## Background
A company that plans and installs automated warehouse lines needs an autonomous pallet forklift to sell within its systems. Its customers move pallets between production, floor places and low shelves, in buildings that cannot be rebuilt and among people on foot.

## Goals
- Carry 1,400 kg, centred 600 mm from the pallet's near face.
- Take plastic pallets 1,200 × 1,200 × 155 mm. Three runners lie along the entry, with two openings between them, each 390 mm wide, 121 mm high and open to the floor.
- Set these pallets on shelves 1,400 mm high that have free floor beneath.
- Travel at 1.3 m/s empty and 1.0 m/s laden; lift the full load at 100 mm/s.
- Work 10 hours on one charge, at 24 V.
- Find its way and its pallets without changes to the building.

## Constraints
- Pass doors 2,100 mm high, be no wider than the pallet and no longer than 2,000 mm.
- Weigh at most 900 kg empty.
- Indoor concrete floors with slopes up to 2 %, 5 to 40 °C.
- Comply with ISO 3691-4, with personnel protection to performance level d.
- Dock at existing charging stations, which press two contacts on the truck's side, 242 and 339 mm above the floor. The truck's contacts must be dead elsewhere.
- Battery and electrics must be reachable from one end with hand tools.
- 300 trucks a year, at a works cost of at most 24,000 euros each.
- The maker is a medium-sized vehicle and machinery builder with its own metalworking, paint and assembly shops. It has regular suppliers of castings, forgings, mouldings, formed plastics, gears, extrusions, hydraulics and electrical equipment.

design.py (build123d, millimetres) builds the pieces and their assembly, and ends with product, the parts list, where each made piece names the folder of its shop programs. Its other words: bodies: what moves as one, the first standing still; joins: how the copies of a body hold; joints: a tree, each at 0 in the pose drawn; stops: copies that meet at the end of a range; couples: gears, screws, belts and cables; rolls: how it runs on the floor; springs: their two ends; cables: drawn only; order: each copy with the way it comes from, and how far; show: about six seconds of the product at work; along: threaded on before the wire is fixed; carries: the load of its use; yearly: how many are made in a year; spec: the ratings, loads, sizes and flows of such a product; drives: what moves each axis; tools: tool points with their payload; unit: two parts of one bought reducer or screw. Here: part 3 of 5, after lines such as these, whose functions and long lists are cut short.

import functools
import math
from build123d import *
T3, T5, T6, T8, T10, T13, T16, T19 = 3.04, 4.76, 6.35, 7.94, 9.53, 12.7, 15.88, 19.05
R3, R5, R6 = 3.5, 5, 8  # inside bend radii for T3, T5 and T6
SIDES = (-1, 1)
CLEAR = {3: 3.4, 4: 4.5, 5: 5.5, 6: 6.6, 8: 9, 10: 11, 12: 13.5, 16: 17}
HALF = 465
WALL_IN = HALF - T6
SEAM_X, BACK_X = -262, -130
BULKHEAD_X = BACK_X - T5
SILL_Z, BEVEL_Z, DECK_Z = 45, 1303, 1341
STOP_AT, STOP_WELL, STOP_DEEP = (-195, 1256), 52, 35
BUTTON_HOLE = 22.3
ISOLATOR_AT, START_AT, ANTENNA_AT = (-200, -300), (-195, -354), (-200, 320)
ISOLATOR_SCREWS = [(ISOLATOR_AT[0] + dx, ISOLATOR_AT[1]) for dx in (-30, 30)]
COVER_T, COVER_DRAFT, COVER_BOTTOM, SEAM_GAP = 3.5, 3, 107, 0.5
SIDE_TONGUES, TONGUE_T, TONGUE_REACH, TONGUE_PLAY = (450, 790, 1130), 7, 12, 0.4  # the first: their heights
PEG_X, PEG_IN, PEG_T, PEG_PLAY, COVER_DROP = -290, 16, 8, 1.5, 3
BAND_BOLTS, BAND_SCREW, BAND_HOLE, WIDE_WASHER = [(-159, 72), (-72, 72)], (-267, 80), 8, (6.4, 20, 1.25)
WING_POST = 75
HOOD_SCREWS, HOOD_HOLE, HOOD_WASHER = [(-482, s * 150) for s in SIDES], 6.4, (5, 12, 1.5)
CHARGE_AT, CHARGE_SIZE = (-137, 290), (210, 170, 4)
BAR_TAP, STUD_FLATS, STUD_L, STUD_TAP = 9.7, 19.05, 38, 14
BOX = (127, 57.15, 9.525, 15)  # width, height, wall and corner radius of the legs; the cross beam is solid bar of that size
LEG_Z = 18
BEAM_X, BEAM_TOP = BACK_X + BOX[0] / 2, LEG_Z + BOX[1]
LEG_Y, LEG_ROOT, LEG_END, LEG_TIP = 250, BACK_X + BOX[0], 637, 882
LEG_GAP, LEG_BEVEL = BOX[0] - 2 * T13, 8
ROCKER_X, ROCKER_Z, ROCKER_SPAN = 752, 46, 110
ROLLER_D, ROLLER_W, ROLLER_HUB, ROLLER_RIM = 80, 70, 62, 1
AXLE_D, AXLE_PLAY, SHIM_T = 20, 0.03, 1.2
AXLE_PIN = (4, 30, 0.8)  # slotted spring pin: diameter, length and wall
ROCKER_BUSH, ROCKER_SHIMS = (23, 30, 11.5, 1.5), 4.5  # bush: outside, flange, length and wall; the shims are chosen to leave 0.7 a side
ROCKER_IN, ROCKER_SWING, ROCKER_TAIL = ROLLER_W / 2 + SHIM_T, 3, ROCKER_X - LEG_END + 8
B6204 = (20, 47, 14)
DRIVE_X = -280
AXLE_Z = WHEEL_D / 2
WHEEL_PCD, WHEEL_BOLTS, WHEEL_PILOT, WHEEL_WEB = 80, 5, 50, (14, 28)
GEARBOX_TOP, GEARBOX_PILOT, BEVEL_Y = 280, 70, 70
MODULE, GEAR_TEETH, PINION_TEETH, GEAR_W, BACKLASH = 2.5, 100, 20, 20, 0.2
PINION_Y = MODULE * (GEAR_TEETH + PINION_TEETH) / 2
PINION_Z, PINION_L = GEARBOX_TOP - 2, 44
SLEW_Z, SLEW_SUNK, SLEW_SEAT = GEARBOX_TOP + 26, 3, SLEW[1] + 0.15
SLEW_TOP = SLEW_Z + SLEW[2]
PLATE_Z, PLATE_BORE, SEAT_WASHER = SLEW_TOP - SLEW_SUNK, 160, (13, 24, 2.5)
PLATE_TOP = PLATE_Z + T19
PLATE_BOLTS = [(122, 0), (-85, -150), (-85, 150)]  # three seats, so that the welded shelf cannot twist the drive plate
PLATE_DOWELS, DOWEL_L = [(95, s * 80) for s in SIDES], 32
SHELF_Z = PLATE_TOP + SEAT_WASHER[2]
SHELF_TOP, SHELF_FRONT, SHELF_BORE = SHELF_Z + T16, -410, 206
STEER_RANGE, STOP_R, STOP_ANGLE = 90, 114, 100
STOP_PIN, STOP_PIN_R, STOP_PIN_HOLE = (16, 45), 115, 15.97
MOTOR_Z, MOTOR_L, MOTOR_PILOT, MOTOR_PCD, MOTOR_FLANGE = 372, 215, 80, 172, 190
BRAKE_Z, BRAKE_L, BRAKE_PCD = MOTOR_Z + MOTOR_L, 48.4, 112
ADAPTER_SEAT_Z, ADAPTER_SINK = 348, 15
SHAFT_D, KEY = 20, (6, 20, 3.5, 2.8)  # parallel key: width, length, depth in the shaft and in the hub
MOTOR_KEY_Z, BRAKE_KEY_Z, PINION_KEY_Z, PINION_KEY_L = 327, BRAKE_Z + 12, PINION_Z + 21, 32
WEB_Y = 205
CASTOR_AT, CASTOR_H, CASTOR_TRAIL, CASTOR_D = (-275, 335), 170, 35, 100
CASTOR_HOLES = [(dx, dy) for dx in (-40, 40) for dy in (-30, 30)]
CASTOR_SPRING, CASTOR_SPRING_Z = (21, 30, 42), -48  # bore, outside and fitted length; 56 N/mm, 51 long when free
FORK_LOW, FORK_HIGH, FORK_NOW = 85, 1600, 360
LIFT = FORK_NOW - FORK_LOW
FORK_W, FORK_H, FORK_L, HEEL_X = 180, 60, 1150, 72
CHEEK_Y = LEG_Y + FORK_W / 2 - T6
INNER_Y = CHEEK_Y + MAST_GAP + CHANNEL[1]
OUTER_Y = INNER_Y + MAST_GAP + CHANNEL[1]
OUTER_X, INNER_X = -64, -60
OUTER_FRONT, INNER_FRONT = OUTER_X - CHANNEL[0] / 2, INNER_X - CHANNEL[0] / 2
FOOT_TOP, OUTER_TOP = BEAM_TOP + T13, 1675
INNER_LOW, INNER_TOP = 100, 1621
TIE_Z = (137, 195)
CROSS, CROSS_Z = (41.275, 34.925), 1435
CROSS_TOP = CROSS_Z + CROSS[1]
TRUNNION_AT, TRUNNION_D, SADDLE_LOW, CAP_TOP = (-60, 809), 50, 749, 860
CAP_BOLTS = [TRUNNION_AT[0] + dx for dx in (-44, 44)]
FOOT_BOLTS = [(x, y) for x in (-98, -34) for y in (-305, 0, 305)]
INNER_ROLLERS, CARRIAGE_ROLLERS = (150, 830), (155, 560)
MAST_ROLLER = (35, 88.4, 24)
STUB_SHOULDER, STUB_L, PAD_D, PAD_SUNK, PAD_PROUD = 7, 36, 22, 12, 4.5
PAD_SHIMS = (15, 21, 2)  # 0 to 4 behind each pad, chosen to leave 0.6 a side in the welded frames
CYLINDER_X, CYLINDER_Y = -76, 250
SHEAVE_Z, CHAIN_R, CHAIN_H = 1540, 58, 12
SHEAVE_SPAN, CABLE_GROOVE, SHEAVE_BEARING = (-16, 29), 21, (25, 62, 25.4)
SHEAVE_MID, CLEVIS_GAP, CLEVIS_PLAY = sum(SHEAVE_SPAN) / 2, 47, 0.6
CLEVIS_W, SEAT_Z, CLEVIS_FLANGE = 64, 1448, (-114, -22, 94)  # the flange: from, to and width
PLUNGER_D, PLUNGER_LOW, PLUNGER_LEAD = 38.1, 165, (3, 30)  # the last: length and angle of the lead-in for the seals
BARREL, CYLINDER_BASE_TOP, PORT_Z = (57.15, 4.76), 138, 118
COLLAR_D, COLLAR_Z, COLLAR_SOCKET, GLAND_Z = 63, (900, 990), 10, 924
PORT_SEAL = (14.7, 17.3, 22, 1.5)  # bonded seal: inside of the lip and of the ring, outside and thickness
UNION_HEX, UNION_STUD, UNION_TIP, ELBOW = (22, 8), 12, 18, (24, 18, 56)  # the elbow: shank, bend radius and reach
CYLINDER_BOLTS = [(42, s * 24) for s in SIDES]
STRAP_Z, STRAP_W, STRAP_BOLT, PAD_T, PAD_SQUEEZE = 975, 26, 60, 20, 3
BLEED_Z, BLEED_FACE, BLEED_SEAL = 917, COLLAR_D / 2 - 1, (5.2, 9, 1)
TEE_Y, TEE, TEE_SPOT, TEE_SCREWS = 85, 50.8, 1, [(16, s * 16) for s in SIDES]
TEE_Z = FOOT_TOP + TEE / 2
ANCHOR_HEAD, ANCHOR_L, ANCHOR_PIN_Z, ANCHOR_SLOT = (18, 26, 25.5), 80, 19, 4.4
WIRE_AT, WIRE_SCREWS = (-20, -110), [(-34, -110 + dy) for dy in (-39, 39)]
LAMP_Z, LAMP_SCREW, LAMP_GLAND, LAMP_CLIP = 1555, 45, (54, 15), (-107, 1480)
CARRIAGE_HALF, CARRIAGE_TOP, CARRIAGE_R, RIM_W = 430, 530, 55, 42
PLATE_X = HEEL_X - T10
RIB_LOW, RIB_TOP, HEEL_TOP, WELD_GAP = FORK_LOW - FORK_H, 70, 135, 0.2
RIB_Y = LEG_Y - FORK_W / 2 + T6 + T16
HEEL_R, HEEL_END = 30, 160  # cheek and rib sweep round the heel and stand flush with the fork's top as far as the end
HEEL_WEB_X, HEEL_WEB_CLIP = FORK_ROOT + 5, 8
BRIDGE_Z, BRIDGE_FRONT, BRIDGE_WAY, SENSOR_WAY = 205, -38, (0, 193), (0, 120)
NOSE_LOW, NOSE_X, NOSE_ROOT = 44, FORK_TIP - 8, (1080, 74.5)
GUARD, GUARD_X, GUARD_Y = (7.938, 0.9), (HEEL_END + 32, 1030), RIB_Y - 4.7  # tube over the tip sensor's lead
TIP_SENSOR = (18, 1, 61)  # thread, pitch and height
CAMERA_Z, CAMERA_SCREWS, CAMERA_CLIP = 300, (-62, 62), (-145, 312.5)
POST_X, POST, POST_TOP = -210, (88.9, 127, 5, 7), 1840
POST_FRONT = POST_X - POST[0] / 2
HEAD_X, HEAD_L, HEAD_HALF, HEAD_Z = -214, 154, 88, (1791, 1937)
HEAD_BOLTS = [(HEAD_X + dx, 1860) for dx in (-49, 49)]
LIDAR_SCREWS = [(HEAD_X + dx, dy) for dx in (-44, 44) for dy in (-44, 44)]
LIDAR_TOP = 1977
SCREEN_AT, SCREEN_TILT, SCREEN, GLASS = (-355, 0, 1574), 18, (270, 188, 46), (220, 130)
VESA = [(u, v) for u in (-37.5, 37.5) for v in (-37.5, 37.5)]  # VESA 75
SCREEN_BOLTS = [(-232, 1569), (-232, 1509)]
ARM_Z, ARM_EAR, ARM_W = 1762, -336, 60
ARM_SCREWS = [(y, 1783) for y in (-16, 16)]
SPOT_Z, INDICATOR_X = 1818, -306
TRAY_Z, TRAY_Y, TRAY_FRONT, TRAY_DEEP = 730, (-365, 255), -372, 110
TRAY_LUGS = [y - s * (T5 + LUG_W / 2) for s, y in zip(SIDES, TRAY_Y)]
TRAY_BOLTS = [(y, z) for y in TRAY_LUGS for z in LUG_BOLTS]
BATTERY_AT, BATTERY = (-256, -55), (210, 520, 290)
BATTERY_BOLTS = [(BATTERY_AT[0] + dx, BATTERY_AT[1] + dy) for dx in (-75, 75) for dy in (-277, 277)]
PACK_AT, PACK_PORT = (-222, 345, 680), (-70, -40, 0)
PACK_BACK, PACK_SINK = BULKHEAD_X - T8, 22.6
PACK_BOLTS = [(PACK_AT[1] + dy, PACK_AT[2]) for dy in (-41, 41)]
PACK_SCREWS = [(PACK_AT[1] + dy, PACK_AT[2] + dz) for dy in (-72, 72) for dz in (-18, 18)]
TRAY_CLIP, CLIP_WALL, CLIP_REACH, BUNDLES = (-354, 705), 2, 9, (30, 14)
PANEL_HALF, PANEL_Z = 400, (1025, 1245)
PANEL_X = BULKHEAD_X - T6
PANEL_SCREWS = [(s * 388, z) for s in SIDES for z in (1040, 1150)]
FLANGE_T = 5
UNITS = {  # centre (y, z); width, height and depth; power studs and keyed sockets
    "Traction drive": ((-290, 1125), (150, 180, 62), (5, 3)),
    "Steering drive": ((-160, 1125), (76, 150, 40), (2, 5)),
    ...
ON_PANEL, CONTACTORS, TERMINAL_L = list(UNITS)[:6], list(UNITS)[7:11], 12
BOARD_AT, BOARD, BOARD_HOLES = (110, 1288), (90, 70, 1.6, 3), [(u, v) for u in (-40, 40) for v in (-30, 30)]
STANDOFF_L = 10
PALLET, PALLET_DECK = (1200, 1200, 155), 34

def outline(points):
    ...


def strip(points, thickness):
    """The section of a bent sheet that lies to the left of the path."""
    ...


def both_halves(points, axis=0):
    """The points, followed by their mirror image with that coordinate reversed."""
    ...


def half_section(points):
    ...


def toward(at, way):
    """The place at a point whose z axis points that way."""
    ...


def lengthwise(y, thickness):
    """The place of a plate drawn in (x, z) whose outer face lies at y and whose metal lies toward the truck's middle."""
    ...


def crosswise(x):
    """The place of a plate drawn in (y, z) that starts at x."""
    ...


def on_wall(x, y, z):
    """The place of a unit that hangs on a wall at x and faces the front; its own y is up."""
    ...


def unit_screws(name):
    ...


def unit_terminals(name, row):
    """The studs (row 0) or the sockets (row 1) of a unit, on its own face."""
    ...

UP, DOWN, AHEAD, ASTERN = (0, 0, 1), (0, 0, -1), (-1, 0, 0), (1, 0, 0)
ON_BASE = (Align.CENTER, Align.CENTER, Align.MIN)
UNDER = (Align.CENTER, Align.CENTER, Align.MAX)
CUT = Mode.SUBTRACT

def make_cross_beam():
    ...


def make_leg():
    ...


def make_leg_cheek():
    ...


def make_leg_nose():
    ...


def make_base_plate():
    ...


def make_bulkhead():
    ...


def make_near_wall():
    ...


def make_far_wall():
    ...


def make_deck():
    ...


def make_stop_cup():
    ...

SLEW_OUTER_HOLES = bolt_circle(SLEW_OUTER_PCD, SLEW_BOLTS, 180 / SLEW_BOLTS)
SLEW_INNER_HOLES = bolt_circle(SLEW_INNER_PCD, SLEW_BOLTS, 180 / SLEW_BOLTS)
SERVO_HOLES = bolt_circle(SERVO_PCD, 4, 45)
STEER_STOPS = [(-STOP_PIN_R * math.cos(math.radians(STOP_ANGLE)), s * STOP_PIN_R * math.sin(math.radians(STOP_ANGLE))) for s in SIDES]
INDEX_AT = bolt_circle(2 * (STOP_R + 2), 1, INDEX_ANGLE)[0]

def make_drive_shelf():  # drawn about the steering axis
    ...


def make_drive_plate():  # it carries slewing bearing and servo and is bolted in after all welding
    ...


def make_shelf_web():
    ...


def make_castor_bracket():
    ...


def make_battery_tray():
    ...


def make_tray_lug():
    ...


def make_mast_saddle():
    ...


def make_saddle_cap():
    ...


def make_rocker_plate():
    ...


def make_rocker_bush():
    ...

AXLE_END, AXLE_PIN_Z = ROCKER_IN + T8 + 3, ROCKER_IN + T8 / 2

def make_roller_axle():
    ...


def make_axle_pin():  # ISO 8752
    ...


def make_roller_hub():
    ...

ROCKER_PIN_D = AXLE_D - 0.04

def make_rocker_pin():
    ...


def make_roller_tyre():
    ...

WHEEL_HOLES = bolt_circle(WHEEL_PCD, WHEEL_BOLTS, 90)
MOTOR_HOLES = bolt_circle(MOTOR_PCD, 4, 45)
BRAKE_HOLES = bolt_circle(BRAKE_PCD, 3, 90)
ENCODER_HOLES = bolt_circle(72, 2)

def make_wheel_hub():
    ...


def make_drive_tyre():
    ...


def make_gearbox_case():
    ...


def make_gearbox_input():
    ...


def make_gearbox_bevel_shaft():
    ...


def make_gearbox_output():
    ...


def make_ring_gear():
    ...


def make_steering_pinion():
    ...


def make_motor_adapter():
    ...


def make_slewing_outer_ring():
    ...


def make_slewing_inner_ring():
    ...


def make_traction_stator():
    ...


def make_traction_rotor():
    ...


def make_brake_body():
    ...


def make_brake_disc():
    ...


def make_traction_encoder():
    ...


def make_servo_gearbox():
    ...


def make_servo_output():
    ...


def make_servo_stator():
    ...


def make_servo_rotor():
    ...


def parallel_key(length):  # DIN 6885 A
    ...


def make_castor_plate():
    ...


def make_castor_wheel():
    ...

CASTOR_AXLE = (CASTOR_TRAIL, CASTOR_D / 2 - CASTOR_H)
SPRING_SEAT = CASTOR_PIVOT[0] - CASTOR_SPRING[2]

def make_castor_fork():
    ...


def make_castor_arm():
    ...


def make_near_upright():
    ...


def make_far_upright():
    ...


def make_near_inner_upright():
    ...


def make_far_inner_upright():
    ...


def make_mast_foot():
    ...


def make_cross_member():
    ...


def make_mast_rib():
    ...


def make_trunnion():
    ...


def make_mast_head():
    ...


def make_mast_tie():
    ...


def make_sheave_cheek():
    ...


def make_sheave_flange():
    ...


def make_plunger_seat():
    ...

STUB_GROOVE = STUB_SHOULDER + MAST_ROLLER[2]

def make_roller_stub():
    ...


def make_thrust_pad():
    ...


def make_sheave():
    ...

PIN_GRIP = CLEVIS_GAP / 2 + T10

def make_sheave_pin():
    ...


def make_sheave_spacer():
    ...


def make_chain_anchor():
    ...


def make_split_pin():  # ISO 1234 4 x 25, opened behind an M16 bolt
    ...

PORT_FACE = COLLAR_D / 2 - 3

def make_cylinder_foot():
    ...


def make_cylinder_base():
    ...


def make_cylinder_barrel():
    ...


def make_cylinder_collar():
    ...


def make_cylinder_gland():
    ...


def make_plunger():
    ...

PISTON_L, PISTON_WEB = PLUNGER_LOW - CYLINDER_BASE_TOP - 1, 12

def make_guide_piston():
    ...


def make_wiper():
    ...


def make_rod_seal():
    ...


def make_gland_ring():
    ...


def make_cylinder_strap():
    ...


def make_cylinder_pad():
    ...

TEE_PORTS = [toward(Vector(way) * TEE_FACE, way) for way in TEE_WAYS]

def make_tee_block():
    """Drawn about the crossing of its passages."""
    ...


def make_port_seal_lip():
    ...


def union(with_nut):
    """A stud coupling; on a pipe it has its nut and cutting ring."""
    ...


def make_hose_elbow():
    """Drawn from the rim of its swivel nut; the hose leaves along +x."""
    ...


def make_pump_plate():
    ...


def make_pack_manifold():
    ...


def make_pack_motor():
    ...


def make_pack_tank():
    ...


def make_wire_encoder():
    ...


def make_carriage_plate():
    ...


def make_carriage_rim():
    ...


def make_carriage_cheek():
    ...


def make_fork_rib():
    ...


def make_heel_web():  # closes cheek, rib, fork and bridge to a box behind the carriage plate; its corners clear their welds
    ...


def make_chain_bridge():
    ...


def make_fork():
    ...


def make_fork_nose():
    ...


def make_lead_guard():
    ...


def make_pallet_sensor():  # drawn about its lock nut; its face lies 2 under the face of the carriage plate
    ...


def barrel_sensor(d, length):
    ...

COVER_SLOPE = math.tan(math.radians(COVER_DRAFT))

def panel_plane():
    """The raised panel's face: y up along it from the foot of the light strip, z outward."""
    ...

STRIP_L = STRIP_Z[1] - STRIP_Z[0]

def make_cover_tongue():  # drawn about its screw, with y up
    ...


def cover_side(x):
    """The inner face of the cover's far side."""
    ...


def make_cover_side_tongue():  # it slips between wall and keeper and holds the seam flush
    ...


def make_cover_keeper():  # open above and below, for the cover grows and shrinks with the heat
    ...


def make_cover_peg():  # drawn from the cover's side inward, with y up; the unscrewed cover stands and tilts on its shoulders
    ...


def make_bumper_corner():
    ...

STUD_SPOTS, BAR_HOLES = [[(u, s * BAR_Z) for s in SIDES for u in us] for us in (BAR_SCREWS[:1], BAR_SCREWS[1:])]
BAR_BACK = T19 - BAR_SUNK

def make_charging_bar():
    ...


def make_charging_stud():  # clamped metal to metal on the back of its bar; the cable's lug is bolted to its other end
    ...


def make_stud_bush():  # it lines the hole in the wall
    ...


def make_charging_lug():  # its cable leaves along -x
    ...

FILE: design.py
def make_sensor_head():
    (low, top), r, end = HEAD_Z, R3 + T3, HEAD_L / 2
    flat = end - r
    with BuildPart() as head:
        extrude(Plane.YZ * strip(both_halves([(HEAD_HALF, low), (HEAD_HALF, top, r)]), T3), flat, both=True)
        extrude(Plane.XZ * strip(both_halves([(end, top - 24), (end, top, r)]), T3), HEAD_HALF - r - 3, both=True)
        for s in SIDES:
            extrude(lengthwise(s * HEAD_HALF, T3) * outline(both_halves([(end, top - 50, 2), (end, top - r - 3, 2)])), T3)
        with BuildSketch(Plane.XZ):
            with Locations(*[(x - HEAD_X, 1841) for x, _ in HEAD_BOLTS]):
                SlotOverall(88, CLEAR[8], rotation=90)  # height setting
            SlotArc(Edge.make_three_point_arc((-5, 1917), (-16, 1899), (-5, 1881)), 6)
        extrude(amount=HEAD_HALF, both=True, mode=CUT)
        with Locations((0, 0, top)):
            Hole(38)
            with Locations(*[(x - HEAD_X, y) for x, y in LIDAR_SCREWS]):
                Hole(CLEAR[4] / 2)
    return head.part


LIDAR_Z = HEAD_Z[1] - T3


def make_lidar():
    neck = LIDAR_TOP - LIDAR_Z
    with BuildPart() as lidar:
        with BuildSketch():
            RectangleRounded(106, 106, 6)
        extrude(amount=-54)
        revolve(half_section([(0, 0), (22, 0), (22, 14), (36, 14, 1), (34, neck), (2.5, neck), (2.5, neck - 11), (0, neck - 11)]), Axis.Z)
        with Locations(*[(x - HEAD_X, y) for x, y in LIDAR_SCREWS]):
            Cylinder(2, 10, align=UNDER, mode=CUT)
    return lidar.part


CAP_T, CAP_SINK = 7, 11.4
CAP_BLANK = [(0, 0), (50, 0, 1), (50, CAP_T, 2), (0, CAP_T)]


def make_lidar_cap():
    with BuildPart() as cap:
        revolve(half_section(CAP_BLANK), Axis.Z)
        with Locations((0, 0, CAP_T)):
            CounterSinkHole(CLEAR[5] / 2, CAP_SINK / 2, counter_sink_angle=90)
    return cap.part


def screen_plane():
    """The screen's glass: y up along it, z toward the viewer."""
    tilt = math.radians(SCREEN_TILT)
    return Plane(origin=SCREEN_AT, x_dir=(0, -1, 0), z_dir=(-math.cos(tilt), 0, math.sin(tilt)))


def make_screen_bracket():
    """Drawn in the screen's own axes."""
    half, r, back = POST[1] / 2 + T3, R3 + T3, -SCREEN[2]
    holes = [screen_plane().to_local_coords(Vector(x, 0, z)) for x, z in SCREEN_BOLTS]
    upper, lower = [(h.Y, h.Z) for h in holes]
    with BuildPart() as bracket:
        extrude(Plane.XZ * strip(both_halves([(half, back - 120), (half, back, r)]), T3), 55, both=True)
        extrude(Plane.YZ * outline([(55, back), (-55, back), (-55, back - 20), (lower[0] - 18, lower[1] - 20, 10), (upper[0] + 12, upper[1] - 10, 10), (55, back - 20)]), half, both=True, mode=Mode.INTERSECT)
        with Locations(*[toward((0, *p), ASTERN) for p in (upper, lower)]):
            Hole(CLEAR[5] / 2)
        with Locations(*VESA):
            Hole(CLEAR[4] / 2)
    return bracket.part


def make_screen():
    with BuildPart() as screen:
        with BuildSketch():
            RectangleRounded(*SCREEN[:2], 8)
        extrude(amount=-12)
        with BuildSketch():
            RectangleRounded(SCREEN[0] - 22, SCREEN[1] - 22, 8)
        extrude(amount=-SCREEN[2])
        with BuildSketch(Plane.XY.offset(-13)):  # corner guards
            with GridLocations(SCREEN[0] - 30, SCREEN[1] - 30, 2, 2):
                RectangleRounded(32, 32, 9)
        extrude(amount=12)
        for z in (-22, -31, -40):  # cooling ribs on the case's left and right sides
            with BuildSketch(Plane.XY.offset(z)):
                RectangleRounded(SCREEN[0] - 17, SCREEN[1] - 40, 3)
            extrude(amount=4)
        Box(GLASS[0] + 3, GLASS[1] + 3, 1.5, align=UNDER, mode=CUT)
        with Locations(*[(u, v, -SCREEN[2]) for u, v in VESA]):
            Cylinder(2, 9, align=ON_BASE, mode=CUT)
        with Locations(*[toward((u, 11 - SCREEN[1] / 2, -28), (0, -1, 0)) for u in (70, 98)]):
            Cylinder(8, 22, align=ON_BASE)  # keyed plugs
    return screen.part


def make_screen_glass():
    with BuildPart() as glass:
        Box(*GLASS, 1.2, align=ON_BASE)
    return glass.part


def make_lamp_arm():
    r = R5 + T5
    with BuildPart() as arm:
        extrude(Plane.XZ * strip([(ARM_EAR, SPOT_Z + 16), (ARM_EAR, ARM_Z, r), (POST_FRONT, ARM_Z, r), (POST_FRONT, ARM_Z + 34)], T5), ARM_W / 2, both=True)
        with Locations(toward((ARM_EAR, 0, SPOT_Z), AHEAD)):
            Hole(CLEAR[6] / 2)
        with Locations(*[toward((POST_FRONT, y, z), ASTERN) for y, z in ARM_SCREWS]):
            Cylinder(CLEAR[5] / 2, T5, align=UNDER, mode=CUT)
        with Locations((INDICATOR_X, 0, ARM_Z)):
            Hole(BUTTON_HOLE / 2)
    return arm.part


SPOT_RIM = Pos(-48, 0, -42) * Rot(0, 14, 0)


def make_spot_lamp():
    """Drawn about its screw."""
    with BuildPart() as lamp:
        revolve((SPOT_RIM * Plane.XZ.location) * outline([(0, 0), (46, 0), (46, 48, 44), (0, 48)]), Axis.Z.located(SPOT_RIM))
        extrude(Plane.XZ * outline([(0, -22), (0, 12, 4), (-18, 12, 6), (-34, -22)]), 14, both=True)
        with Locations(toward((0, 0, 0), ASTERN)):
            Cylinder(3, 11, align=UNDER, mode=CUT)
    return lamp.part


def make_spot_lens():
    with BuildPart() as lens:
        revolve(Plane.XZ * outline([(0, 0), (44, 0), (44, -5, 3), (22, -16, 50), (0, -16)]), Axis.Z)
    return lens.part


def make_indicator():
    with BuildPart() as lamp:
        revolve(Plane.XZ * outline([(0, -38), (28, -38, 8), (28, 0), (11, 0), (11, 14), (0, 14)]), Axis.Z)
    return lamp.part


def make_mast_lamp_base():
    with BuildPart() as base:
        revolve(half_section([(0, 0), (52, 0), (52, FLANGE_T, 1), (38, FLANGE_T), (38, 26), (0, 26)]), Axis.Z)
        with Locations(toward((0, -LAMP_GLAND[0], LAMP_GLAND[1]), (0, 1, 0))):  # cable gland
            Cylinder(6, 20, align=ON_BASE)
        with BuildSketch(Plane.XZ.offset(LAMP_GLAND[0] - 11)):
            with Locations((0, LAMP_GLAND[1])):
                RegularPolygon(7.5, 6, major_radius=False)
        extrude(amount=7)
        with Locations((-LAMP_SCREW, 0), (LAMP_SCREW, 0)):
            Hole(CLEAR[5] / 2)
    return base.part


def make_mast_lamp_lens():
    with BuildPart() as lens:
        revolve(Plane.XZ * outline([(0, 26), (39, 26), (39, 62, 24), (0, 62)]), Axis.Z)
    return lens.part


# ---------------------------------------------------------------- switches, battery and electrics


def make_stop_button():
    with BuildPart() as button:  # for a 22.3 panel hole
        revolve(Plane.XZ * outline([(0, -16), (11, -16), (11, 0), (14.75, 0), (14.75, 11), (10, 11), (10, 20), (18, 20, 1), (18, 39, 6), (7, 39), (6, 38), (0, 38)]), Axis.Z)
    return button.part


def make_start_button():
    with BuildPart() as button:
        revolve(half_section([(0, -18), (11, -18), (11, 0), (14.75, 0), (14.75, 10, 1.5), (11, 10), (11, 8), (0, 8)]), Axis.Z)
    return button.part


def make_contact_block():
    with BuildPart() as block:
        Cylinder(14.5, 15, align=UNDER)
        with Locations((0, 0, -15)):
            Box(24, 32, 28, align=UNDER)
        Cylinder(11, 15, align=UNDER, mode=CUT)
    return block.part


def make_isolator():
    with BuildPart() as switch:
        with BuildSketch():
            RectangleRounded(76, 56, 6)
        extrude(amount=-58)
        revolve(half_section([(0, 0), (10, 0), (10, 16), (4, 16), (4, 30, 0.6), (0, 30)]), Axis.Z)
        with Locations((0, -16, -58), (0, 16, -58)):
            Cylinder(5, 18, align=UNDER)
        with Locations(*[(x - ISOLATOR_AT[0], 0) for x, _ in ISOLATOR_SCREWS]):
            Cylinder(2.5, 10, align=UNDER, mode=CUT)
    return switch.part


def make_isolator_knob():
    with BuildPart() as knob:
        revolve(Plane.XZ * outline([(4, 0), (17, 0, 2), (17, 34), (25, 38, 2), (25, 54, 5), (0, 54), (0, 16), (4, 16)]), Axis.Z)
    return knob.part


def make_antenna():
    with BuildPart() as antenna:
        revolve(Plane.XZ * outline([(0, -14), (6, -14), (6, 0), (40, 0), (37, 15, 5), (0, 15)]), Axis.Z)
    return antenna.part


def make_battery():
    with BuildPart() as battery:
        Box(*BATTERY, align=ON_BASE)
        fillet(battery.edges().filter_by(Axis.Z), 6)
        Box(BATTERY[0] - 20, BATTERY[1] + 64, 4, align=ON_BASE)
        with Locations(*[(x - BATTERY_AT[0], y - BATTERY_AT[1]) for x, y in BATTERY_BOLTS]):
            Hole(CLEAR[8] / 2)
        with Locations(*[toward((x, -BATTERY[1] / 2, 240), (0, -1, 0)) for x in (-25, 15)]):
            Cylinder(11, 18, align=ON_BASE)  # keyed power sockets
    return battery.part


def make_electrical_panel():
    with BuildPart() as panel:
        extrude(outline(both_halves([(PANEL_HALF, PANEL_Z[0], 6), (PANEL_HALF, PANEL_Z[1], 6)])), T6)
        with Locations(*PANEL_SCREWS):
            Hole(CLEAR[5] / 2)
        with Locations(*[p for name in ON_PANEL for p in unit_screws(name)]):
            Hole(2.5)
    return panel.part


def flanged_unit(name):
    width, height, depth = UNITS[name][1]
    with BuildPart() as unit:
        with BuildSketch():
            RectangleRounded(width, height, 4)
        extrude(amount=FLANGE_T)
        Box(width - 2, height - 34, depth, align=ON_BASE)
        chamfer(unit.edges().group_by(Axis.Z)[-1], 2)
        with Locations(*[(0, s * (height / 2 - 8)) for s in SIDES]):
            Hole(CLEAR[5] / 2)
        for row, d in enumerate((8, 13)):
            for spot in unit_terminals(name, row):
                with Locations(spot):
                    Cylinder(d / 2, TERMINAL_L, align=ON_BASE)
    return unit.part


def make_lamp_driver_board():
    with BuildPart() as board:
        with BuildSketch():
            RectangleRounded(*BOARD[:2], BOARD[3])
        extrude(amount=BOARD[2])
        with Locations(*BOARD_HOLES):
            Hole(1.6)
    return board.part


def cable_clip(bundle):  # a rubber-lined P-clip, drawn about its screw
    r = bundle / 2 + CLIP_WALL
    with BuildPart() as clip:
        with BuildSketch(Plane.XZ):
            with Locations((-bundle / 2 - CLIP_REACH, 0)):
                Rectangle(bundle / 2 + CLIP_REACH + 7, CLIP_WALL, align=Align.MIN)
            with Locations((-bundle / 2 - CLIP_REACH, r)):
                Circle(r)
                Circle(bundle / 2, mode=CUT)
        extrude(amount=7.5, both=True)
        Hole(CLEAR[5] / 2)
    return clip.part


def grommet(hole, wall):
    r = hole / 2
    with BuildPart() as rubber:
        revolve(half_section([(r - 2.5, 2), (r + 3, 2, 1), (r + 3, 0), (r, 0), (r, -wall), (r + 1.5, -wall), (r + 1.5, -wall - 2, 1), (r - 2.5, -wall - 2)]), Axis.Z)
    return rubber.part


# ---------------------------------------------------------------- standard parts

CAP_HEADS = {6: (10, 5), 8: (13, 6), 10: (16, 8), 12: (18, 10)}  # ISO 4762: head and key
BUTTON_HEADS = {3: (5.7, 1.65, 2), 4: (7.6, 2.2, 2.5), 5: (9.5, 2.75, 3), 6: (10.5, 3.3, 4), 8: (14, 4.4, 5), 10: (17.5, 5.5, 6)}  # ISO 7380
FLAT_HEADS = {5: (11.2, 3), 6: (13.44, 4), 10: (22.4, 6)}  # ISO 10642
NUTS = {8: (13, 6.8), 16: (24, 14.8), 22: (27, 5)}  # ISO 4032, and a panel nut


def socket_screw(d, length, head, key, sunk):
    """head: its outline from the shank to the axis."""
    with BuildPart() as screw:
        revolve(half_section([(0, -length), (d / 2, -length, 0.12 * d if d < 5 else 0.6), *head]), Axis.Z)
        with BuildSketch(Plane.XY.offset(head[-1][1])):
            RegularPolygon(key / 2, 6, major_radius=False)
        extrude(amount=-sunk, mode=CUT)
    return screw.part


@functools.cache
def cap_screw(d, length):
    head, key = CAP_HEADS[d]
    return socket_screw(d, length, [(d / 2, 0), (head / 2, 0), (head / 2, d, 0.09 * d), (0, d)], key, 0.55 * d)


@functools.cache
def button_screw(d, length):
    head, high, key = BUTTON_HEADS[d]
    return socket_screw(d, length, [(d / 2, 0), (head / 2, 0), (head / 2, 0.15 * high), (0.45 * head, 0.4 * high), (0.34 * head, 0.78 * high), (0.62 * key, high), (0, high)], key, 0.7 * high)


@functools.cache
def flat_screw(d, length):
    head, key = FLAT_HEADS[d]
    return socket_screw(d, length, [(d / 2, (d - head) / 2), (head / 2, 0), (0, 0)], key, 0.4 * d)


def set_screw(d, length):  # ISO 4026
    return socket_screw(d, length, [(d / 2, 0), (0, 0)], d / 2, 0.6 * d)


@functools.cache
def nut(d):
    flats, high = NUTS[d]
    with BuildPart() as body:
        with BuildSketch():
            RegularPolygon(flats / 2, 6, major_radius=False)
        extrude(amount=high)
        revolve(half_section([(d / 2, 0), (0.6 * flats, 0, 0.1 * flats), (0.6 * flats, high, 0.1 * flats), (d / 2, high)]), Axis.Z, mode=Mode.INTERSECT)
    return body.part


def ring(bore, outside, width, align=ON_BASE):
    with BuildPart() as body:
        Cylinder(outside / 2, width, align=align)
        if bore:
            Hole(bore / 2)
    return body.part


def bearing_rings(bore, outside, width):
    split_d = bore + 0.32 * (outside - bore)
    with BuildPart() as outer:
        revolve(Pos(0, 0, width / 2) * half_section(both_halves([(split_d / 2 + 0.05, width / 2 - 0.3), (outside / 2 - 4, width / 2 - 0.3), (outside / 2 - 4, width / 2), (outside / 2, width / 2, 0.6)], 1)), Axis.Z)
    with BuildPart() as inner:
        revolve(half_section([(bore / 2, 0, 0.6), (split_d / 2, 0), (split_d / 2, width), (bore / 2, width, 0.6)]), Axis.Z)
    return inner.part, outer.part


def circlip(groove, outside, thickness):  # DIN 471
    with BuildPart() as clip:
        Cylinder(outside / 2, thickness, align=ON_BASE)
        Hole(groove / 2)
        with Locations((0, groove / 2, 0)):
            Box(3, groove / 2, 3 * thickness, mode=CUT)
    return clip.part


def standoff(d, flats, length, stud):
    with BuildPart() as pillar:
        with BuildSketch():
            RegularPolygon(flats / 2, 6, major_radius=False)
        extrude(amount=length)
        Cylinder(d / 2, stud, align=UNDER)
        with Locations((0, 0, length)):
            Cylinder(d / 2, 2.2 * d, align=UNDER, mode=CUT)
    return pillar.part


# ---------------------------------------------------------------- the load


def make_pallet():
    length, width, height = PALLET
    cells = [Wire.make_polygon([(80 * i + u, 80 * j + v) for u, v in ((-30, -30), (30, -30), (30, 30), (-30, 30))]) for i in range(-7, 8) for j in range(-7, 8)]
    grid = Face(outline(both_halves([(length / 2, -width / 2, 25), (length / 2, width / 2, 25)])).outer_wire(), cells)
    with BuildPart() as pallet:
        extrude(grid, PALLET_DECK, dir=UP)
        with BuildSketch():
            with GridLocations(0, width / 2 - 70, 1, 3):
                RectangleRounded(length, 140, 25)
        extrude(amount=PALLET_DECK - height)
        with BuildSketch(Plane.XZ):
            with Locations((-270, -48), (270, -48)):
                RectangleRounded(320, 96, 14)
        extrude(amount=width, both=True, mode=CUT)
    return pallet.part


def carton(length, width, height):
    with BuildPart() as box:
        Box(length, width, height, align=ON_BASE)
        fillet(box.edges(), 4)
    return box.part


# ---------------------------------------------------------------- places

MAST, CARRIAGE, DRIVE = Pos(0, 0, LIFT / 2), Pos(0, 0, LIFT), Pos(DRIVE_X, 0, 0)
FLIP = Rot(180, 0, 0)
AXLE = DRIVE * toward((0, 0, AXLE_Z), (0, 1, 0))
MOTOR, BRAKE = DRIVE * Pos(0, 0, MOTOR_Z), DRIVE * Pos(0, 0, BRAKE_Z)
SERVO = DRIVE * Pos(0, PINION_Y, PLATE_TOP)
PINION = DRIVE * Pos(0, PINION_Y, 0) * Rot(0, 0, 180 / PINION_TEETH)
CASTORS = [Pos(CASTOR_AT[0], s * CASTOR_AT[1], CASTOR_H) for s in SIDES]
CASTOR_AXLES = [c * toward((CASTOR_AXLE[0], 0, CASTOR_AXLE[1]), (0, 1, 0)) for c in CASTORS]
CASTOR_SPRINGS = [c * toward((SPRING_SEAT, 0, CASTOR_SPRING_Z), ASTERN) for c in CASTORS]
ROCKERS = [Pos(ROCKER_X, s * LEG_Y, ROCKER_Z) for s in SIDES]
ROCKER_FACES = [r * toward((0, k * (ROCKER_IN + T8), 0), (0, k, 0)) for r in ROCKERS for k in SIDES]
ROLLERS = [toward((ROCKER_X + k * ROCKER_SPAN / 2, s * LEG_Y, ROLLER_D / 2), (0, 1, 0)) for s in SIDES for k in SIDES]
ROLLER_SEATS = [r * Pos(0, 0, z) for r in ROLLERS for z in (-ROLLER_W / 2, ROLLER_W / 2 - B6204[2])]
LEG_CHEEK_Y = [s * y for s in SIDES for y in (LEG_Y + BOX[0] / 2, LEG_Y - LEG_GAP / 2)]
STUBS = [MAST * toward((OUTER_X, s * INNER_Y, z), (0, s, 0)) for s in SIDES for z in INNER_ROLLERS]
STUBS += [CARRIAGE * toward((INNER_X, s * CHEEK_Y, z), (0, s, 0)) for s in SIDES for z in CARRIAGE_ROLLERS]
MAST_ROLLERS = [stub * Pos(0, 0, STUB_SHOULDER) for stub in STUBS]
CYLINDERS = [Pos(CYLINDER_X, s * CYLINDER_Y, 0) * Rot(0, 0, 90 + 90 * s) for s in SIDES]
GLANDS = [c * Pos(0, 0, COLLAR_Z[1]) for c in CYLINDERS]
SHEAVES = [MAST * toward((CYLINDER_X, s * CYLINDER_Y, SHEAVE_Z), (0, -s, 0)) for s in SIDES]
SHEAVE_HUBS = [p * Pos(0, 0, SHEAVE_MID) for p in SHEAVES]
FIXED_ANCHORS = [Pos(CYLINDER_X - CHAIN_R, s * CYLINDER_Y, 0) for s in SIDES]
MOVING_ANCHORS = [CARRIAGE * Pos(CYLINDER_X + CHAIN_R, s * CYLINDER_Y, 0) for s in SIDES]
ANCHOR_Z = BRIDGE_Z + T16 + NUTS[16][1] + 12
ANCHORS = [p * Pos(0, 0, z) for places, z in ((FIXED_ANCHORS, CROSS_TOP), (MOVING_ANCHORS, ANCHOR_Z)) for p in places]
CYLINDER_FEET = [Pos(CYLINDER_X, s * CYLINDER_Y, FOOT_TOP) for s in SIDES]
TEE_AT = Pos(CYLINDER_X, TEE_Y, TEE_Z)
PORTS = [c * toward((0, PORT_FACE, PORT_Z), (0, 1, 0)) for c in CYLINDERS] + [TEE_AT * p for p in TEE_PORTS] + [Pos(PACK_AT) * toward(PACK_PORT, AHEAD)]
UNIONS = [p * Pos(0, 0, PORT_SEAL[3]) for p in PORTS]
ELBOWS = [p * Pos(0, 0, UNION_HEX[1] + 1.5) * Rot(0, 0, turn) for p, turn in zip(UNIONS[4:], (-60, 120))]  # each is swivelled toward the hose's way
STOP_WELLS = [toward((STOP_AT[0], s * WALL_IN, STOP_AT[1]), (0, s, 0)) for s in SIDES]
CHARGER = Plane.XZ.offset(HALF).location * Pos(CHARGE_AT)
STUDS = [CHARGER * Pos(*p, BAR_BACK) for p in STUD_SPOTS]
LUGS = [p * Pos(0, 0, -STUD_L) * FLIP for p in STUDS]
MAST_LAMPS = [toward((OUTER_X, s * OUTER_Y, LAMP_Z), (0, s, 0)) * Rot(0, 0, 90 + 90 * s) for s in SIDES]
COVER_SIDES = [Pos(0, 0, z) * turn for turn in (FLIP, Location()) for z in SIDE_TONGUES]
PEGS = [Plane(origin=(PEG_X, s * cover_side(PEG_X), 0), x_dir=(COVER_SLOPE, -s, 0), z_dir=(-s, -COVER_SLOPE, 0)).location for s in SIDES]
STRIP = panel_plane().location * Pos(0, STRIP_L / 2, -COVER_T)
BLEEDS = [c * toward((0, BLEED_FACE, BLEED_Z), (0, 1, 0)) for c in CYLINDERS]
CLIPS = [toward((TRAY_CLIP[0], y, TRAY_CLIP[1]), (0, s, 0)) for s, y in zip(SIDES, TRAY_Y)] + [CARRIAGE * on_wall(PLATE_X, *CAMERA_CLIP) * Rot(0, 0, 90)]
CLIPS += [toward((LAMP_CLIP[0], s * OUTER_Y, LAMP_CLIP[1]), (0, s, 0)) * Rot(0, 0, -90 * s) for s in SIDES]
SPOT = Pos(ARM_EAR, 0, SPOT_Z)
UNIT_X = {name: PANEL_X if name in ON_PANEL else BULKHEAD_X for name in UNITS}
UNIT_AT = {name: on_wall(UNIT_X[name], *UNITS[name][0]) for name in UNITS}
BOARD_PLACE = on_wall(BULKHEAD_X - STANDOFF_L, *BOARD_AT)
LOAD = Pos(HEEL_X + HEEL_R + PALLET[0] / 2, 0, FORK_NOW)  # the pallet stops at the end of the heel's radius

if __name__ == "__main__":
    leg, leg_cheek, leg_nose, web, castor_bracket = make_leg(), make_leg_cheek(), make_leg_nose(), make_shelf_web(), make_castor_bracket()

    saddle, saddle_cap, stop_cup, key = make_mast_saddle(), make_saddle_cap(), make_stop_cup(), parallel_key(KEY[1])
    rocker_plate, roller_axle, roller_hub, rocker_pin = make_rocker_plate(), make_roller_axle(), make_roller_hub(), make_rocker_pin()
    roller_tyre, shim, lock_screw = make_roller_tyre(), ring(AXLE_D, 28, SHIM_T), set_screw(6, 16)
    rocker_bush, rocker_shims, axle_pin, tray_lug = make_rocker_bush(), ring(AXLE_D, 28, ROCKER_SHIMS), make_axle_pin(), make_tray_lug()
    roller_inner, roller_outer = bearing_rings(*B6204)
    mast_inner, mast_outer = bearing_rings(*MAST_ROLLER)
    sheave_inner, sheave_outer = bearing_rings(*SHEAVE_BEARING)
    castor_plate, castor_fork, castor_arm, castor_spring, castor_wheel = make_castor_plate(), make_castor_fork(), make_castor_arm(), ring(*CASTOR_SPRING), make_castor_wheel()
    rib, trunnion, sheave_cheek, seat, stub, thrust_pad = make_mast_rib(), make_trunnion(), make_sheave_cheek(), make_plunger_seat(), make_roller_stub(), make_thrust_pad()
    sheave, sheave_pin, spacer, anchor = make_sheave(), make_sheave_pin(), make_sheave_spacer(), make_chain_anchor()
    sheave_flange, pad_shims, split_pin, cylinder_foot = make_sheave_flange(), ring(*PAD_SHIMS), make_split_pin(), make_cylinder_foot()
    base, barrel, collar, gland, plunger, piston = make_cylinder_base(), make_cylinder_barrel(), make_cylinder_collar(), make_cylinder_gland(), make_plunger(), make_guide_piston()
    rod_seal, wiper, gland_ring, strap, pad = make_rod_seal(), make_wiper(), make_gland_ring(), make_cylinder_strap(), make_cylinder_pad()
    pipe_union, hose_union, elbow, seal_ring, seal_lip = union(True), union(False), make_hose_elbow(), ring(*PORT_SEAL[1:]), make_port_seal_lip()
    cheek, fork_rib, heel_web, fork, fork_nose, tip_sensor = make_carriage_cheek(), make_fork_rib(), make_heel_web(), make_fork(), make_fork_nose(), barrel_sensor(TIP_SENSOR[0], 50)
    tongue, bar, stop_button, contacts, lamp_base, lamp_lens = make_cover_tongue(), make_charging_bar(), make_stop_button(), make_contact_block(), make_mast_lamp_base(), make_mast_lamp_lens()
    bumper_corner, side_tongue, keeper, peg, hood_washer = make_bumper_corner(), make_cover_side_tongue(), make_cover_keeper(), make_cover_peg(), ring(*HOOD_WASHER)
    charging_stud, stud_bush, lug, lug_washer = make_charging_stud(), make_stud_bush(), make_charging_lug(), ring(8.4, 16, 1.6)
    lead_guard, pallet_sensor, lamp_clip, plate_dowel, seat_washer = make_lead_guard(), make_pallet_sensor(), cable_clip(4), ring(0, STOP_PIN[0], DOWEL_L), ring(*SEAT_WASHER)
    stub_clip, pin_clip, dowel, insert = circlip(33, 42, 1.5), circlip(23.9, 31, 1.2), ring(0, *STOP_PIN), ring(5, 6, 8, UNDER)
    large_washer, wide_washer, wing_post, board_post = ring(8.4, 24, 2), ring(*WIDE_WASHER), standoff(5, 8, WING_POST, 8), standoff(3, 5.5, STANDOFF_L, 5)
    deck_grommet, post_grommet, wall_grommet, contactor = grommet(20, T6), grommet(20, POST[2]), grommet(28, T5), flanged_unit(CONTACTORS[0])
    shelf_grommet, bridge_grommet, bleed_seal = grommet(32, T16), grommet(16, T16), ring(*BLEED_SEAL)
    small_carton = carton(460, 380, 330)
    assembly = Compound(children=[
        Pos(BEAM_X, 0, LEG_Z + BOX[1] / 2) * make_cross_beam(),  # Cross beam-1
        *[Pos(LEG_ROOT, s * LEG_Y, LEG_Z + BOX[1] / 2) * leg for s in SIDES],  # Leg
        *[lengthwise(y, T13) * leg_cheek for y in LEG_CHEEK_Y],  # Leg cheek
        *[crosswise(LEG_TIP - T19 - 4) * Pos(s * LEG_Y, 51) * leg_nose for s in SIDES],  # Leg nose
        Pos(0, 0, SILL_Z) * make_base_plate(),  # Base plate-1
        crosswise(BULKHEAD_X) * make_bulkhead(),  # Bulkhead-1
        Location() * make_near_wall(),  # Near wall-1
        Location() * make_far_wall(),  # Far wall-1
        Pos(0, 0, DECK_Z - T6) * make_deck(),  # Deck-1
        *[well * stop_cup for well in STOP_WELLS],  # Stop cup
        *[p * keeper for p in COVER_SIDES],  # Cover keeper
        DRIVE * Pos(0, 0, SHELF_Z) * make_drive_shelf(),  # Drive shelf-1
        *[lengthwise(s * (WEB_Y + T10), T10) * web for s in SIDES],  # Shelf web
        *[place * castor_bracket for place in (Pos(0, 0, CASTOR_H + T13) * FLIP, Pos(0, 0, CASTOR_H))],  # Castor bracket
        Location() * make_battery_tray(),  # Battery tray-1
        *[Pos(*p, TRAY_Z - T5 - NUTS[8][1]) * nut(8) for p in BATTERY_BOLTS],  # Tray nut
        *[crosswise(BULKHEAD_X - T5) * Pos(y, 0) * tray_lug for y in TRAY_LUGS],  # Tray lug
        *[toward((BACK_X, *p), ASTERN) * nut(8) for p in TRAY_BOLTS],  # Bulkhead nut
        *[on_wall(BULKHEAD_X - T5, *p) * cap_screw(8, 16) for p in TRAY_BOLTS],  # Tray bolt, thread lock
        *[lengthwise(s * HALF, T19) * saddle for s in SIDES],  # Mast saddle
        *[lengthwise(s * HALF, T19) * saddle_cap for s in SIDES],  # Saddle cap
        *[Pos(x, s * (HALF - T19 / 2), CAP_TOP) * cap_screw(10, 70) for s in SIDES for x in CAP_BOLTS],  # Saddle bolt

        *[r * Plane.XZ.offset(d).location * rocker_plate for r in ROCKERS for d in (ROCKER_IN, -ROCKER_IN - T8)],  # Rocker plate
        *[p * rocker_bush for p in ROCKER_FACES],  # Rocker bush
        *[r * toward((0, k * LEG_GAP / 2, 0), (0, -k, 0)) * rocker_shims for r in ROCKERS for k in SIDES],  # Rocker shims
        *[r * Rot(90, 0, 0) * rocker_pin for r in ROCKERS],  # Rocker pin
        *[Pos(ROCKER_X, y - math.copysign(T13 / 2, y), ROCKER_Z + ROCKER_PIN_D / 2 + 16) * lock_screw for y in LEG_CHEEK_Y],  # Rocker set screw, thread lock
        *[r * roller_axle for r in ROLLERS],  # Roller axle
        *[r * toward((0, -AXLE_PIN[1] / 2, k * AXLE_PIN_Z), (0, -1, 0)) * axle_pin for r in ROLLERS for k in SIDES],  # Axle pin
        *[r * roller_hub for r in ROLLERS],  # Roller hub
        *[r * roller_tyre for r in ROLLERS],  # Roller tyre
        *[r * Pos(0, 0, z) * shim for r in ROLLERS for z in (-ROCKER_IN, ROLLER_W / 2)],  # Roller shim
        *[p * roller_inner for p in ROLLER_SEATS],  # Roller bearing inner ring
        *[p * roller_outer for p in ROLLER_SEATS],  # Roller bearing outer ring
        *[c * castor_plate for c in CASTORS],  # Castor plate
        *[c * castor_fork for c in CASTORS],  # Castor fork
        *[c * castor_arm for c in CASTORS],  # Castor arm
        *[p * castor_spring for p in CASTOR_SPRINGS],  # Castor spring
        *[c * castor_wheel for c in CASTOR_AXLES],  # Castor wheel
        *[c * Pos(*p, T13) * cap_screw(8, 25) for c in CASTORS for p in CASTOR_HOLES],  # Castor bolt, thread lock

        DRIVE * Pos(0, 0, PLATE_Z) * make_drive_plate(),  # Drive plate-1
        *[DRIVE * Pos(*p, PLATE_Z) * plate_dowel for p in PLATE_DOWELS],  # Drive plate dowel
        *[DRIVE * Pos(*p, PLATE_TOP) * seat_washer for p in PLATE_BOLTS],  # Drive plate washer
        *[DRIVE * Pos(*p, SHELF_TOP) * cap_screw(12, 35) for p in PLATE_BOLTS],  # Drive plate bolt, thread lock
        DRIVE * Pos(0, 0, SLEW_Z) * make_slewing_outer_ring(),  # Slewing bearing outer ring-1
        DRIVE * Pos(0, 0, SLEW_Z) * make_slewing_inner_ring(),  # Slewing bearing inner ring-1
        *[DRIVE * Pos(*p, PLATE_TOP) * cap_screw(8, 35) for p in SLEW_OUTER_HOLES],  # Slewing bolt
        DRIVE * make_gearbox_case(),  # Gearbox case-1
        DRIVE * make_gearbox_input(),  # Gearbox input-1
        DRIVE * Pos(0, BEVEL_Y, 0) * make_gearbox_bevel_shaft(),  # Gearbox bevel shaft-1
        AXLE * make_gearbox_output(),  # Gearbox output-1
        AXLE * make_wheel_hub(),  # Wheel hub-1
        AXLE * make_drive_tyre(),  # Drive tyre-1
        *[AXLE * Pos(*p, WHEEL_WEB[0]) * FLIP * cap_screw(10, 25) for p in WHEEL_HOLES],  # Wheel bolt, thread lock
        DRIVE * Pos(0, 0, GEARBOX_TOP) * make_ring_gear(),  # Ring gear-1
        DRIVE * Pos(-STOP_R, 0, GEARBOX_TOP + GEAR_W) * cap_screw(8, 16),  # Steering stop screw, thread lock-1
        *[DRIVE * Pos(*p, PLATE_TOP - STOP_PIN[1]) * dowel for p in STEER_STOPS],  # Steering stop pin
        DRIVE * Pos(*INDEX_AT, PLATE_TOP) * barrel_sensor(12, 37),  # Steering index switch-1
        DRIVE * Pos(0, 0, SLEW_TOP) * make_motor_adapter(),  # Motor adapter-1
        *[DRIVE * Pos(*p, ADAPTER_SEAT_Z) * cap_screw(8, 80) for p in SLEW_INNER_HOLES],  # Gearbox bolt
        MOTOR * make_traction_stator(),  # Traction stator-1
        MOTOR * make_traction_rotor(),  # Traction rotor-1
        *[MOTOR * Pos(*p, 12) * cap_screw(8, 25) for p in MOTOR_HOLES],  # Motor bolt
        *[DRIVE * Pos(0, 0, z) * key for z in (MOTOR_KEY_Z, BRAKE_KEY_Z)],  # Key
        PINION * Pos(0, 0, PINION_KEY_Z) * parallel_key(PINION_KEY_L),  # Pinion key-1
        BRAKE * make_brake_body(),  # Brake body-1
        BRAKE * make_brake_disc(),  # Brake disc-1
        *[BRAKE * Pos(*p, BRAKE_L) * cap_screw(6, 60) for p in BRAKE_HOLES],  # Brake screw
        BRAKE * Pos(0, 0, BRAKE_L) * make_traction_encoder(),  # Traction encoder-1
        *[BRAKE * Pos(*p, BRAKE_L + 3) * button_screw(4, 10) for p in ENCODER_HOLES],  # Encoder screw, thread lock
        SERVO * make_servo_gearbox(),  # Steering gearbox-1
        SERVO * make_servo_stator(),  # Steering stator-1
        SERVO * make_servo_rotor(),  # Steering rotor-1
        PINION * Pos(0, 0, PLATE_TOP) * make_servo_output(),  # Steering output-1
        *[SERVO * Pos(*p, 10) * cap_screw(6, 20) for p in SERVO_HOLES],  # Servo screw
        PINION * Pos(0, 0, PINION_Z) * make_steering_pinion(),  # Steering pinion-1
        PINION * Pos(0, 0, PINION_Z - 2) * ring(6.6, 30, 2),  # Pinion washer-1
        PINION * Pos(0, 0, PINION_Z - 2) * FLIP * cap_screw(6, 16),  # Pinion screw, thread lock-1

        Pos(0, 0, BEAM_TOP) * make_mast_foot(),  # Mast foot-1
        *[Pos(*p, FOOT_TOP) * cap_screw(10, 30) for p in FOOT_BOLTS],  # Foot bolt
        Pos(OUTER_X, -OUTER_Y, 0) * make_near_upright(),  # Near upright-1
        Pos(OUTER_X, OUTER_Y, 0) * Rot(0, 0, 180) * make_far_upright(),  # Far upright-1
        Pos(OUTER_FRONT - CROSS[0] / 2, 0, CROSS_Z + CROSS[1] / 2) * make_cross_member(),  # Cross member-1
        *[lengthwise(s * OUTER_Y, T19) * rib for s in SIDES],  # Mast rib
        *[toward((TRUNNION_AT[0], s * OUTER_Y, TRUNNION_AT[1]), (0, s, 0)) * trunnion for s in SIDES],  # Trunnion
        MAST * Pos(INNER_X, -INNER_Y, 0) * make_near_inner_upright(),  # Near inner upright-1
        MAST * Pos(INNER_X, INNER_Y, 0) * Rot(0, 0, 180) * make_far_inner_upright(),  # Far inner upright-1
        MAST * Pos(INNER_X, 0, INNER_TOP) * make_mast_head(),  # Mast head-1
        MAST * crosswise(INNER_FRONT) * Pos(0, sum(TIE_Z) / 2) * make_mast_tie(),  # Mast tie-1
        *[MAST * Pos(0, s * (CYLINDER_Y - SHEAVE_MID), INNER_TOP - T10) * sheave_flange for s in SIDES],  # Sheave flange
        *[MAST * Pos(CYLINDER_X, 0, 0) * lengthwise(s * (CYLINDER_Y - SHEAVE_MID + d), T10) * sheave_cheek for s in SIDES for d in (PIN_GRIP, -CLEVIS_GAP / 2)],  # Sheave cheek
        *[MAST * c * Pos(0, 0, SEAT_Z) * seat for c in CYLINDERS],  # Plunger seat
        *[p * stub for p in STUBS],  # Roller stub
        *[p * Pos(0, 0, STUB_L - PAD_SUNK) * pad_shims for p in STUBS],  # Pad shims
        *[p * Pos(0, 0, STUB_L) * thrust_pad for p in STUBS],  # Thrust pad
        *[p * mast_inner for p in MAST_ROLLERS],  # Mast roller inner ring
        *[p * mast_outer for p in MAST_ROLLERS],  # Mast roller outer ring
        *[p * Pos(0, 0, STUB_GROOVE + 0.05) * stub_clip for p in STUBS],  # Roller circlip
        *[p * sheave for p in SHEAVES],  # Sheave
        *[p * Pos(0, 0, -SHEAVE_BEARING[2] / 2) * sheave_inner for p in SHEAVE_HUBS],  # Sheave bearing inner ring
        *[p * Pos(0, 0, -SHEAVE_BEARING[2] / 2) * sheave_outer for p in SHEAVE_HUBS],  # Sheave bearing outer ring
        *[p * Pos(0, 0, k * (CLEVIS_GAP + SHEAVE_BEARING[2]) / 4) * spacer for p in SHEAVE_HUBS for k in SIDES],  # Sheave spacer
        *[p * sheave_pin for p in SHEAVE_HUBS],  # Sheave pin
        *[p * Pos(0, 0, -PIN_GRIP - CLEVIS_PLAY - 1.25) * pin_clip for p in SHEAVE_HUBS],  # Sheave circlip
        *[p * anchor for p in ANCHORS],  # Chain anchor
        *[p * toward((-8, 0, 7 - ANCHOR_L), AHEAD) * split_pin for p in ANCHORS],  # Anchor split pin
        *[p * Pos(0, 0, z) * nut(16) for places, levels in ((FIXED_ANCHORS, (CROSS_Z - NUTS[16][1], CROSS_Z - 2 * NUTS[16][1])), (MOVING_ANCHORS, (BRIDGE_Z + T16, BRIDGE_Z - NUTS[16][1]))) for z in levels for p in places],  # Anchor nut

        *[p * cylinder_foot for p in CYLINDER_FEET],  # Cylinder foot
        *[p * Pos(*spot, T10) * cap_screw(8, 20) for p in CYLINDER_FEET for spot in CYLINDER_BOLTS],  # Cylinder bolt, thread lock
        *[c * Pos(0, 0, FOOT_TOP + T10) * base for c in CYLINDERS],  # Cylinder base
        *[c * Pos(0, 0, CYLINDER_BASE_TOP) * barrel for c in CYLINDERS],  # Cylinder barrel
        *[g * collar for g in GLANDS],  # Cylinder collar
        *[p * bleed_seal for p in BLEEDS],  # Bleed seal
        *[p * Pos(0, 0, BLEED_SEAL[2]) * button_screw(5, 6) for p in BLEEDS],  # Bleed screw
        *[g * gland for g in GLANDS],  # Cylinder gland
        *[g * rod_seal for g in GLANDS],  # Rod seal
        *[g * wiper for g in GLANDS],  # Wiper
        *[g * gland_ring for g in GLANDS],  # Gland O-ring
        *[MAST * c * Pos(0, 0, PLUNGER_LOW) * plunger for c in CYLINDERS],  # Plunger
        *[MAST * c * Pos(0, 0, PLUNGER_LOW) * piston for c in CYLINDERS],  # Guide piston
        *[MAST * c * p * cap_screw(12, 35) for p in (Pos(0, 0, PLUNGER_LOW - PISTON_WEB) * FLIP, Pos(0, 0, SEAT_Z + T16)) for c in CYLINDERS],  # Plunger screw, thread lock
        *[Pos(CYLINDER_X, s * CYLINDER_Y, STRAP_Z) * strap for s in SIDES],  # Cylinder strap
        *[Pos(CYLINDER_X, s * CYLINDER_Y, STRAP_Z - PAD_T / 2) * pad for s in SIDES],  # Cylinder pad
        *[toward((BACK_X + T3, s * CYLINDER_Y + k * STRAP_BOLT, STRAP_Z), ASTERN) * button_screw(5, 8) for s in SIDES for k in SIDES],  # Strap screw, thread lock
        TEE_AT * make_tee_block(),  # Tee block-1
        *[TEE_AT * Pos(*p, TEE / 2) * cap_screw(6, 60) for p in TEE_SCREWS],  # Tee screw
        *[p * seal_ring for p in PORTS],  # Port seal ring
        *[p * seal_lip for p in PORTS],  # Port seal lip
        *[p * pipe_union for p in UNIONS[:2]],  # Cylinder union
        *[p * pipe_union for p in UNIONS[2:4]],  # Line union
        *[p * hose_union for p in UNIONS[4:]],  # Hose union
        *[p * elbow for p in ELBOWS],  # Hose elbow
        Pos(PACK_AT) * make_pack_manifold(),  # Pump manifold-1
        Pos(PACK_AT) * make_pack_motor(),  # Pump motor-1
        Pos(PACK_AT) * make_pack_tank(),  # Oil tank-1
        crosswise(PACK_BACK) * make_pump_plate(),  # Pump plate-1
        *[toward((BULKHEAD_X - 0.1, *p), ASTERN) * flat_screw(10, 25) for p in PACK_BOLTS],  # Pump bolt, thread lock
        *[on_wall(PACK_BACK, *p) * button_screw(5, 16) for p in PACK_SCREWS],  # Pump plate screw, thread lock
        Pos(WIRE_SCREWS[0][0], WIRE_AT[1], FOOT_TOP) * make_wire_encoder(),  # Height encoder-1
        *[Pos(*p, FOOT_TOP + FLANGE_T) * button_screw(5, 12) for p in WIRE_SCREWS],  # Height encoder screw
        CARRIAGE * Pos(*WIRE_AT, BRIDGE_Z) * FLIP * standoff(5, 8, 14, 8),  # Draw wire end-1

        CARRIAGE * crosswise(PLATE_X) * make_carriage_plate(),  # Carriage plate-1
        CARRIAGE * crosswise(HEEL_X - RIM_W) * make_carriage_rim(),  # Carriage rim-1
        *[CARRIAGE * lengthwise(s * CHEEK_Y, T16) * cheek for s in SIDES],  # Carriage cheek
        *[CARRIAGE * lengthwise(s * RIB_Y, T16) * fork_rib for s in SIDES],  # Fork rib
        *[CARRIAGE * toward((GUARD_X[0], s * GUARD_Y, RIB_TOP + GUARD[0] / 2), ASTERN) * lead_guard for s in SIDES],  # Lead guard
        CARRIAGE * Pos(0, 0, BRIDGE_Z) * make_chain_bridge(),  # Chain bridge-1
        *[CARRIAGE * Pos(0, s * LEG_Y, 0) * fork for s in SIDES],  # Fork
        *[CARRIAGE * Pos(0, s * LEG_Y, 0) * fork_nose for s in SIDES],  # Fork nose
        *[CARRIAGE * Pos(0, s * LEG_Y, (FORK_LOW + BRIDGE_Z) / 2) * crosswise(HEEL_WEB_X) * heel_web for s in SIDES],  # Heel web
        *[CARRIAGE * toward((NOSE_X, s * LEG_Y, TIP_SENSOR[2]), ASTERN) * tip_sensor for s in SIDES],  # Fork tip sensor
